**Background**
Builders of ultra-high-vacuum chambers need ports for gauges, valves, windows and feedthroughs. The product is a CF40 half nipple: a short tube with a copper-gasket flange at one end and a plain weld end at the other. The weld is often made before anyone knows which way the instrument has to point.

**Goals**
- After welding, an instrument can be bolted on at any angle round the port's axis, and re-aimed later by hand. Ports may face up, down or sideways.
- A closed joint can be leak-tested from outside with helium.
- Works cost of no more than €40 at 1,500 pieces a year.

**Constraints**
- Mates with ISO 3669 CF40 flanges: 70 mm across, 12.7 mm thick, six M6 bolts with nuts on a 58.7 mm circle. The gasket is copper, 48.15 mm across and 2 mm thick, in a 48.3 mm recess. The knife edge is 41.9 mm across, 0.65 mm below the bolting face, with a 20° sealing flank and a floor 1.2 mm below the face.
- Chamber ports are prepared for butt-welding a tube of 40 mm outside diameter.
- Overall length at most 65 mm, with at least 40 mm between flange and chamber so that 35 mm bolts go in from behind.
- Clear bore at least 34.8 mm throughout.
- Pressure down to 1 × 10⁻¹¹ mbar; helium leak rate at most 1 × 10⁻⁹ mbar·l/s.
- Bakes at 450 °C.
- Carries 400 N sideways at the flange face, from a valve and a hand on it.

We are a vacuum-component maker with welding, milling, turning, grinding, cleaning and leak-testing in house. Outside suppliers offer bar, plate, tube, forgings, castings, sheet-metal work, brazing, plating and electropolishing.

---

**Pointing any way after the weld**

The standard settles the bolting face, so the first question is how to aim the instrument. A flange fixed to the tube offers six positions, 60° apart, and can leave a valve 30° off. Curved slots in place of holes do not help: to reach every angle each slot's centre line must span 60°, and then six slots run into one another and the ring falls apart. So I split the flange. A small insert carries the knife edge and is welded to the tube. A loose bolt ring turns on the insert and pulls it against the gasket. The sliding faces and the whole ring stay in air.

The ring needs no retaining wire. Forwards it stops on the insert's back, and once the tube is welded in, the chamber stops it the other way. It can also be drawn back along the tube to bare the knife edge for inspection.

**Sharing 12.7 mm between rib and insert**

Two knife tips, each 0.65 mm below its face, stand 1.3 mm apart when the faces meet. A 2 mm gasket therefore takes a bite of 0.35 mm from each side. I assume 300 N per millimetre of edge, an estimate still to be tested: π × 41.9 × 300 gives about 40 kN. The ring's rib and seat are sized on that.

An inward rib on the ring carries this force to the insert. Its seat lies 7 mm below the bolting face, which leaves a rib 5.7 mm thick and an insert 6.35 mm high. With the seat at 8.5 mm the rib would be 4.2 mm thick, and its root would bend at about 185 MPa. With the seat at 5 mm, only 1.8 mm of insert would remain between the vacuum floor and the shoulder of a 2 mm tube socket, and the weld would sit that close to the knife. At 7 mm there is 3.8 mm there. The rib root then sees 264 N/mm × 2.1 mm × 6 / 5.7², about 100 MPa in bending, with 46 MPa of shear.

The ring's opening is 40.8 mm, close on the 40 mm tube. After edge breaks and the insert's taper, contact runs from 41.0 to 47.3 mm diameter, or 435 mm², so the seat pressure is 40,000 / 435 = 92 MPa. The 41.9 mm knife circle lies over that seat. A 42 mm opening would leave it unsupported.

The bolts sit outside the seat and twist the ring. Its weakest place is a cut through two opposite holes. Balancing half the ring there gives (50.8 − 42.1) mm × 6.67 kN / 2 = 29 N·m, on a section modulus of about 123 mm³ after the chamfers: roughly 235 MPa. Midway between the holes the moment rises to (58.7 − 42.1) mm × 6.67 kN / 2 = 55 N·m, but the section there is about 250 mm³ even through the leak-test slots, or 220 MPa. Both are above the 170 to 200 MPa at which 304L starts to yield. The standard fixes the rim, bolt circle and thickness, so I cannot add metal outside. A permanent set is likely: before release the ring needs a stronger steel and new sums, cold and hot, with the load leaning towards the knife. It goes on the test list.

**A ring that sags but must not jam**

On a sideways port the drawn-back ring hangs 0.4 mm low on the tube, and must still find its way over the insert. The insert is 48.15 mm across in a 48.3 mm recess. Its rear 2.5 mm tapers at 10°, which takes 0.44 mm off the radius. With 0.075 mm of radial play and a 0.2 mm chamfer at the recess mouth, the lead-in catches 0.72 mm of sag. At their limits, opening and tube allow 0.53 mm, and the socket 0.17 mm more.

The taper also stops wedging. It leaves a cylindrical land 2.7 mm long, whose diagonal is √(48.15² + 2.73²) = 48.23 mm, less than the recess. Without the taper the land would be 5.2 mm long and its diagonal 48.43 mm, so a cocked ring could lock across it.

**A seam with nothing trapped behind it**

I could turn insert and tube as one piece. From 50 mm bar that starts with nearly 0.9 kg of steel to leave a little over 100 g, a lot of cutting for a €40 target. Stock drawn tube and a small turned insert cost one weld instead.

The tube is 40 mm outside with a 1.5 mm wall. The bore limit would allow 2.6 mm, but the side load asks for little: 400 N × 57.5 mm is 23 N·m, and on a section modulus of 1,683 mm³ that is 14 MPa at the chamber weld. The tube stands in a 40.2 mm socket, 2 mm deep, on a shoulder about as wide as its wall, so the 37 mm bores run flush. A spigot inside the tube would also centre it, but with a 1.5 mm wall it would cut the bore to about 33.8 mm, and a weld round the outside would leave a crevice in the vacuum.

The seam is one continuous TIG fusion pass from inside, without filler. The socket gap behind it stays open to air and traps no gas. The tube's bore edge is left square at that end, because a chamfer would leave a groove with no filler to close it.

**Steel, cutting and cleaning**

A 450 °C bake rules out aluminium. All three pieces are 304L: low in carbon for the weld, and of one alloy, so the fits hold when hot. The ring needs a stronger grade, such as 316LN ordered for its yield strength, which costs more and isn't in the model yet.

At 1,500 a year forging dies do not pay, and a casting's porosity is a leak risk in the insert. The ring and insert are turned from bar. The ring's bolting face, recess and seat are cut in one chucking, since the seat depth sets the knife's bite. A mill then drills six 6.7 mm holes, chamfers them and cuts two 3 mm slots across the face. The slots are 1.2 mm deep, because half the gasket stands 1 mm into the recess and helium has to get past its rim. The rim also has a shallow groove.

On the insert the knife edge comes last, in soft jaws, and nothing grips it afterwards. Its tip has a 0.1 mm land on which the height is gauged. Tip height and seat depth are each held to ±0.025 mm, so the tip lies 0.60 to 0.70 mm below the face. The tube is parted off, faced and polished. Bolts, nuts and gasket are standard items that the user buys.

**Order of assembly**

Clean the pieces, push the tube into the socket, tack it square and weld from inside with the knife edge shielded. Gauge the tip again, because the seam is close to it, then wash and dry. Slide the ring over the free end, recess first. Leak-test, cap and bag.

**Against the brief**

- CF40 interface: met; 70 × 12.7 mm, six holes on 58.7 mm, recess 48.3 mm, knife edge 41.9 mm across and 0.65 mm deep, flank 20°, floor 1.2 mm.
- Any angle: met as made; the unbolted ring turns 360° with 0.15 to 0.27 mm of play. Re-aiming after a closure waits on the stronger ring.
- Ports up or down: met; the ring is lifted by hand or rests on the insert.
- Sideways ports: not shown at the limits, 0.70 mm of sag against 0.72 mm less the lead-in's own tolerances; a deeper taper or mouth chamfer is needed. Hand seating is to be tested, since a dry, badly cocked ring may need squaring.
- Weld end: met, 40 mm.
- Length: met, 57.5 mm against 65 mm.
- Room behind the flange: met, 57.5 − 12.7 = 44.8 mm against 40 mm.
- Clear bore: met, 37 − 0.15 = 36.85 mm against 34.8 mm; the weld bead would have to take more than 2 mm off the diameter to fail it.
- Side load: met, 14 MPa in the tube at the chamber weld, against a yield of some 85 MPa when hot; at the inner seam the lever is only 5 mm.
- Helium access: met, two slots 1.2 mm deep, past the gasket's 1 mm.
- Pressure and leak rate: to be tested.
- Bake at 450 °C: to be tested. 304L loses about half its yield strength there, far below the ring's 235 MPa, so the joint relies on the copper softening and shedding load; how much must be worked out. Bolts may need retightening.
- Cost: not costed; the €40 must be checked before release, with the dearer ring. Stock tube, 304L and the absence of dies serve it.

Some weak spots remain. The ring is likely to take a set at the bolt holes and slots on first closure. Stainless on stainless galls, so the ring may be turned only when unbolted. It must be on the tube before the chamber weld, as it cannot be added later. If the loose part is stood face down, the insert sinks onto its knife edge, hence the cap.

design.py (build123d, millimetres) builds the pieces and their assembly, and ends with product, the parts list, where each made piece names the folder of its shop programs. Its other words: bodies: what moves as one, the first standing still; joins: how the copies of a body hold; joints: a tree, each at 0 in the pose drawn; stops: copies that meet at the end of a range; order: each copy with the way it comes from, and how far; show: about six seconds of the product at work; stands: false if it is held, hung or bolted down; mounted: what a wall, door or bench holds; comes_out: pulls right out; part_of: the larger machine; yearly: how many are made in a year; spec: the ratings, loads, sizes and flows of such a product; tolerances: datums, sizes and fits that matter, by piece.

FILE: design.py
"""CF40 rotatable half nipple: a tube welded into a knife-edge insert, with a loose bolt ring."""
from math import radians, tan

from build123d import *


# CF40 bolting face, ISO 3669
RING_D = 70
RING_H = 12.7
BOLT_CIRCLE = 58.7
HOLE_COUNT = 6
HOLE_D = 6.7  # clears M6
FIRST_HOLE = 180 / HOLE_COUNT  # degrees from a leak-test slot

# CF40 gasket recess and knife edge; depths from the bolting face
RECESS_D = 48.3
KNIFE_D = 41.9
KNIFE_DEPTH = 0.65
TIP_W = 0.1  # land on the tip, on which its height is gauged
FLOOR_DEPTH = 1.2
FLANK_ANGLE = 20  # sealing flank, from the face
STEEP_ANGLE = 70  # inner side of the knife, from the face
BITE_LIMIT = 0.025  # each way, on the tip's height and on the seat's depth
FLANK_LIMIT = 0.5  # degrees each way
SEAL_RA = 0.8  # tip and flank

# Bolt ring
OPENING_D = 40.8  # close on the tube, for a wide seat and little sag
OPENING_CHAMFER = 1.6
RING_CHAMFER = 0.6
HOLE_CHAMFER = 0.3
GROOVE_R = 1
GROOVE_DEPTH = 0.3
GROOVE_Z = RING_H / 2
SEAT_DEPTH = 7  # where the rib bears on the insert
SEAT_FILLET = 0.3
SEAT_BREAK = 0.1  # small, to keep the seat wide
SLOT_W = 3
SLOT_DEPTH = 1.2  # lets helium past the gasket's rim

# Tube
OVERALL_H = 57.5
TUBE_D = 40
TUBE_WALL = 1.5
BORE_D = TUBE_D - 2 * TUBE_WALL
TUBE_LIMIT, BORE_LIMIT = 0.1, 0.15  # each way on the diameters, as the tube is ordered
EDGE_BREAK = 0.2

# Insert
INSERT_D = RECESS_D - 0.15  # running fit in the recess
LEAD_ANGLE = 10  # rear taper: lifts a sagging ring, and clears the seat's fillet
LEAD_L = 2.5  # leaves a land too short for a cocked ring to wedge on
SOCKET_D = TUBE_D + 0.2
SOCKET_DEPTH = 2
INSERT_FILLET = 0.2  # socket corner and root of the knife
INSERT_H = SEAT_DEPTH - KNIFE_DEPTH
KNIFE_H = FLOOR_DEPTH - KNIFE_DEPTH
TIP_INNER_D, TIP_OUTER_D = KNIFE_D - TIP_W, KNIFE_D + TIP_W
ROOT_D = TIP_INNER_D - 2 * KNIFE_H / tan(radians(STEEP_ANGLE))
FLANK_H = (INSERT_D - TIP_OUTER_D) / 2 * tan(radians(FLANK_ANGLE))
BACK_D = INSERT_D - 2 * LEAD_L * tan(radians(LEAD_ANGLE))

TUBE_Z = SEAT_DEPTH - SOCKET_DEPTH
TUBE_L = OVERALL_H - TUBE_Z

MATERIAL = "stainless steel 304L"
COLD_C, BAKE_C = -196, 450


def circle_edge(piece, diameter, z):
    """The round edge of that diameter at height z."""
    circles = piece.edges().filter_by(GeomType.CIRCLE)
    return circles.filter_by(lambda e: abs(2 * e.radius - diameter) + abs(e.arc_center.Z - z) < 0.001)


def make_bolt_ring():
    """Loose ring, its bolting face on z = 0."""
    with BuildPart() as ring:
        with BuildSketch():
            Circle(RING_D / 2)
            Circle(OPENING_D / 2, mode=Mode.SUBTRACT)
        extrude(amount=RING_H)
        chamfer(circle_edge(ring, RING_D, 0) + circle_edge(ring, RING_D, RING_H), RING_CHAMFER)
        chamfer(circle_edge(ring, OPENING_D, RING_H), OPENING_CHAMFER)

        # Recess for insert and gasket
        with BuildSketch():
            Circle(RECESS_D / 2)
        extrude(amount=SEAT_DEPTH, mode=Mode.SUBTRACT)
        fillet(circle_edge(ring, RECESS_D, SEAT_DEPTH), SEAT_FILLET)
        chamfer(circle_edge(ring, RECESS_D, 0), EDGE_BREAK)
        chamfer(circle_edge(ring, OPENING_D, SEAT_DEPTH), SEAT_BREAK)

        # Rim groove
        with BuildSketch(Plane.XZ):
            with Locations((RING_D / 2 - GROOVE_DEPTH + GROOVE_R, GROOVE_Z)):
                Circle(GROOVE_R)
        revolve(axis=Axis.Z, mode=Mode.SUBTRACT)

        # Bolt holes, chamfered on both faces
        for face in (Plane.XY.offset(RING_H), Plane.XY.rotated((180, 0, 0))):
            with Locations(face), PolarLocations(BOLT_CIRCLE / 2, HOLE_COUNT, FIRST_HOLE):
                CounterSinkHole(HOLE_D / 2, HOLE_D / 2 + HOLE_CHAMFER, counter_sink_angle=90)

        # Two opposite leak-test slots, their edges broken at the recess and along the face
        with BuildSketch():
            Rectangle(RING_D, SLOT_W)
            with PolarLocations(RECESS_D / 2, 2):
                RegularPolygon(SLOT_W / 2 + EDGE_BREAK, 4)
        extrude(amount=SLOT_DEPTH, mode=Mode.SUBTRACT)
        with BuildSketch(Plane.YZ):
            RegularPolygon(SLOT_W / 2 + EDGE_BREAK, 4)
            Rectangle(2 * SLOT_W, SLOT_DEPTH, mode=Mode.INTERSECT)
        extrude(amount=RING_D / 2, both=True, mode=Mode.SUBTRACT)
    return ring.part


def make_insert():
    """Knife-edge ring, its tip on z = 0."""
    with BuildPart() as insert:
        # Section with the CF40 knife edge and the ring's lead-in
        with BuildSketch(Plane.XZ):
            Polygon(
                (BORE_D / 2, KNIFE_H),
                (ROOT_D / 2, KNIFE_H),
                (TIP_INNER_D / 2, 0),
                (TIP_OUTER_D / 2, 0),
                (INSERT_D / 2, FLANK_H),
                (INSERT_D / 2, INSERT_H - LEAD_L),
                (BACK_D / 2, INSERT_H),
                (BORE_D / 2, INSERT_H),
                align=None,
            )
        revolve(axis=Axis.Z)
        fillet(circle_edge(insert, ROOT_D, KNIFE_H), INSERT_FILLET)

        # Weld socket for the tube
        with BuildSketch(Plane.XY.offset(INSERT_H)):
            Circle(SOCKET_D / 2)
        extrude(amount=-SOCKET_DEPTH, mode=Mode.SUBTRACT)
        fillet(circle_edge(insert, SOCKET_D, INSERT_H - SOCKET_DEPTH), INSERT_FILLET)
        chamfer(circle_edge(insert, SOCKET_D, INSERT_H) + circle_edge(insert, BORE_D, KNIFE_H), EDGE_BREAK)
    return insert.part


def make_tube():
    """Length of drawn tube, its socket end on z = 0; there the bore's edge stays square for the seam."""
    with BuildPart() as tube:
        with BuildSketch():
            Circle(TUBE_D / 2)
            Circle(BORE_D / 2, mode=Mode.SUBTRACT)
        extrude(amount=TUBE_L)
        chamfer(tube.edges().filter_by(GeomType.CIRCLE) - circle_edge(tube, BORE_D, 0), EDGE_BREAK)
    return tube.part


if __name__ == "__main__":
    assembly = Compound(children=[
        Location((0, 0, KNIFE_DEPTH)) * make_insert(),  # Insert-1
        Location((0, 0, TUBE_Z)) * make_tube(),  # Tube-1
        Location((0, 0, 0)) * make_bolt_ring(),  # Bolt ring-1
    ])

product = {
    "name": "CF40 rotatable half nipple",
    "yearly": 1500,
    "pieces": {
        "Insert": {"folder": "insert", "material": MATERIAL, "finish": "stainless steel"},
        "Tube": {"folder": "tube", "material": MATERIAL, "finish": "stainless steel"},
        "Bolt ring": {"folder": "bolt_ring", "material": MATERIAL, "finish": "stainless steel"},
    },
    "bodies": {"nipple": ["Insert-1", "Tube-1"], "ring": ["Bolt ring-1"]},
    # One continuous TIG seam in the bore, without filler; its bead is left undrawn
    "joins": [["Tube-1", "Insert-1", "weld"]],
    # The unbolted ring turns all round, and slides off the tube's free end until that is welded in.
    # In service the user's six M6 bolts clamp it and lock its angle; here it is left free
    "joints": [{"name": "ring", "type": "turn-slide", "on": "nipple", "moves": "ring",
                "at": [0, 0, SEAT_DEPTH], "axis": [0, 0, 1], "range": [0, OVERALL_H], "comes_out": True}],
    "stops": [{"joint": "ring.slide", "at": 0, "between": ["Bolt ring-1", "Insert-1"]}],
    # The seam is welded in a fixture with the knife edge up, so that nothing rests on it
    "order": [
        {"put": ["Insert-1"]},
        {"put": ["Tube-1"], "from": [0, 0, 1], "travel": 2 * SOCKET_DEPTH},
        {"put": ["Bolt ring-1"], "from": [0, 0, 1], "travel": OVERALL_H + RING_H},
    ],
    "show": [
        {"move": {"ring.slide": 32}, "seconds": 1.5},
        {"move": {"ring.turn": 90}, "seconds": 1.5},
        {"move": {"ring.slide": 0}, "seconds": 1.5},
        {"move": {"ring.turn": 0}, "seconds": 1.5},
    ],
    "part_of": "vacuum chamber",
    "stands": False,
    "mounted": ["Tube-1"],
    # Seat depth and insert height together set the knife's bite into the gasket.
    # The tip is gauged from the insert's back all round, as turned and again after welding.
    # The flank is cut in the tip's pass, and traced for FLANK_LIMIT and SEAL_RA
    "tolerances": {
        "Bolt ring": {"general": "ISO 2768-mK",
                      "datums": [[BOLT_CIRCLE / 2, 2 * SLOT_W, 0], [0, RECESS_D / 2, SEAT_DEPTH / 2]],
                      "features": [{"at": [0, RECESS_D / 2, SEAT_DEPTH / 2], "size": "H9", "ra": 0.8},
                                   {"at": [0, (OPENING_D + RECESS_D) / 4, SEAT_DEPTH], "place": BITE_LIMIT},
                                   {"at": [0, OPENING_D / 2, (SEAT_DEPTH + RING_H) / 2], "size": "H11"},
                                   *[{"at": list(hole.position), "d": HOLE_D, "position": 0.1}
                                     for hole in PolarLocations(BOLT_CIRCLE / 2, HOLE_COUNT, FIRST_HOLE)]]},
        "Insert": {"general": "ISO 2768-fH",
                   "datums": [[0, (SOCKET_D + BACK_D) / 4, INSERT_H], [0, INSERT_D / 2, INSERT_H / 2]],
                   "features": [{"at": [0, INSERT_D / 2, INSERT_H / 2], "size": "h9", "ra": 0.8},
                                {"at": [0, SOCKET_D / 2, INSERT_H - SOCKET_DEPTH / 2], "size": "H8"},
                                {"at": [0, KNIFE_D / 2, 0], "place": BITE_LIMIT, "ra": SEAL_RA},
                                {"at": [0, (BORE_D + ROOT_D) / 4, KNIFE_H], "place": 0.05, "ra": 0.8}]},
        "Tube": {"general": "ISO 2768-mK",
                 "datums": [[0, (BORE_D + TUBE_D) / 4, 0], [0, TUBE_D / 2, TUBE_L / 2]],
                 "features": [{"at": [0, TUBE_D / 2, TUBE_L / 2], "size": [-TUBE_LIMIT, TUBE_LIMIT]},
                              {"at": [0, BORE_D / 2, TUBE_L / 2], "size": [-BORE_LIMIT, BORE_LIMIT], "ra": 0.8}]},
    },
    "spec": {
        "size": [RING_D, RING_D, OVERALL_H],
        "grams": 300,
        "mates": [["Bolt ring-1", "CF40 flange", [0, 0, 0], [0, 0, -1]],
                  ["Tube-1", f"weld end {TUBE_D}", [0, 0, OVERALL_H], [0, 0, 1]]],  # DN40 tube
        "vacuum": ["Insert-1", "Tube-1"],
        "flows": [{"of": "vacuum", "in": [0, 0, TUBE_Z], "out": [0, 0, OVERALL_H - 1], "bore": 34.8}],
        # The gasket's 40 kN runs from the user's bolts through rib and insert, with 92 MPa on their seat,
        # and back through the mate. It never reaches the mounted tube, and is not listed
        "loads": [{"on": "Insert-1", "newtons": 400, "way": [1, 0, 0]}],  # a valve on the port, and a hand on it
        "mbar": 1e-11,
        "bake_c": BAKE_C,
        "range_c": [COLD_C, BAKE_C],
        "celsius": [COLD_C, BAKE_C],
    },
}
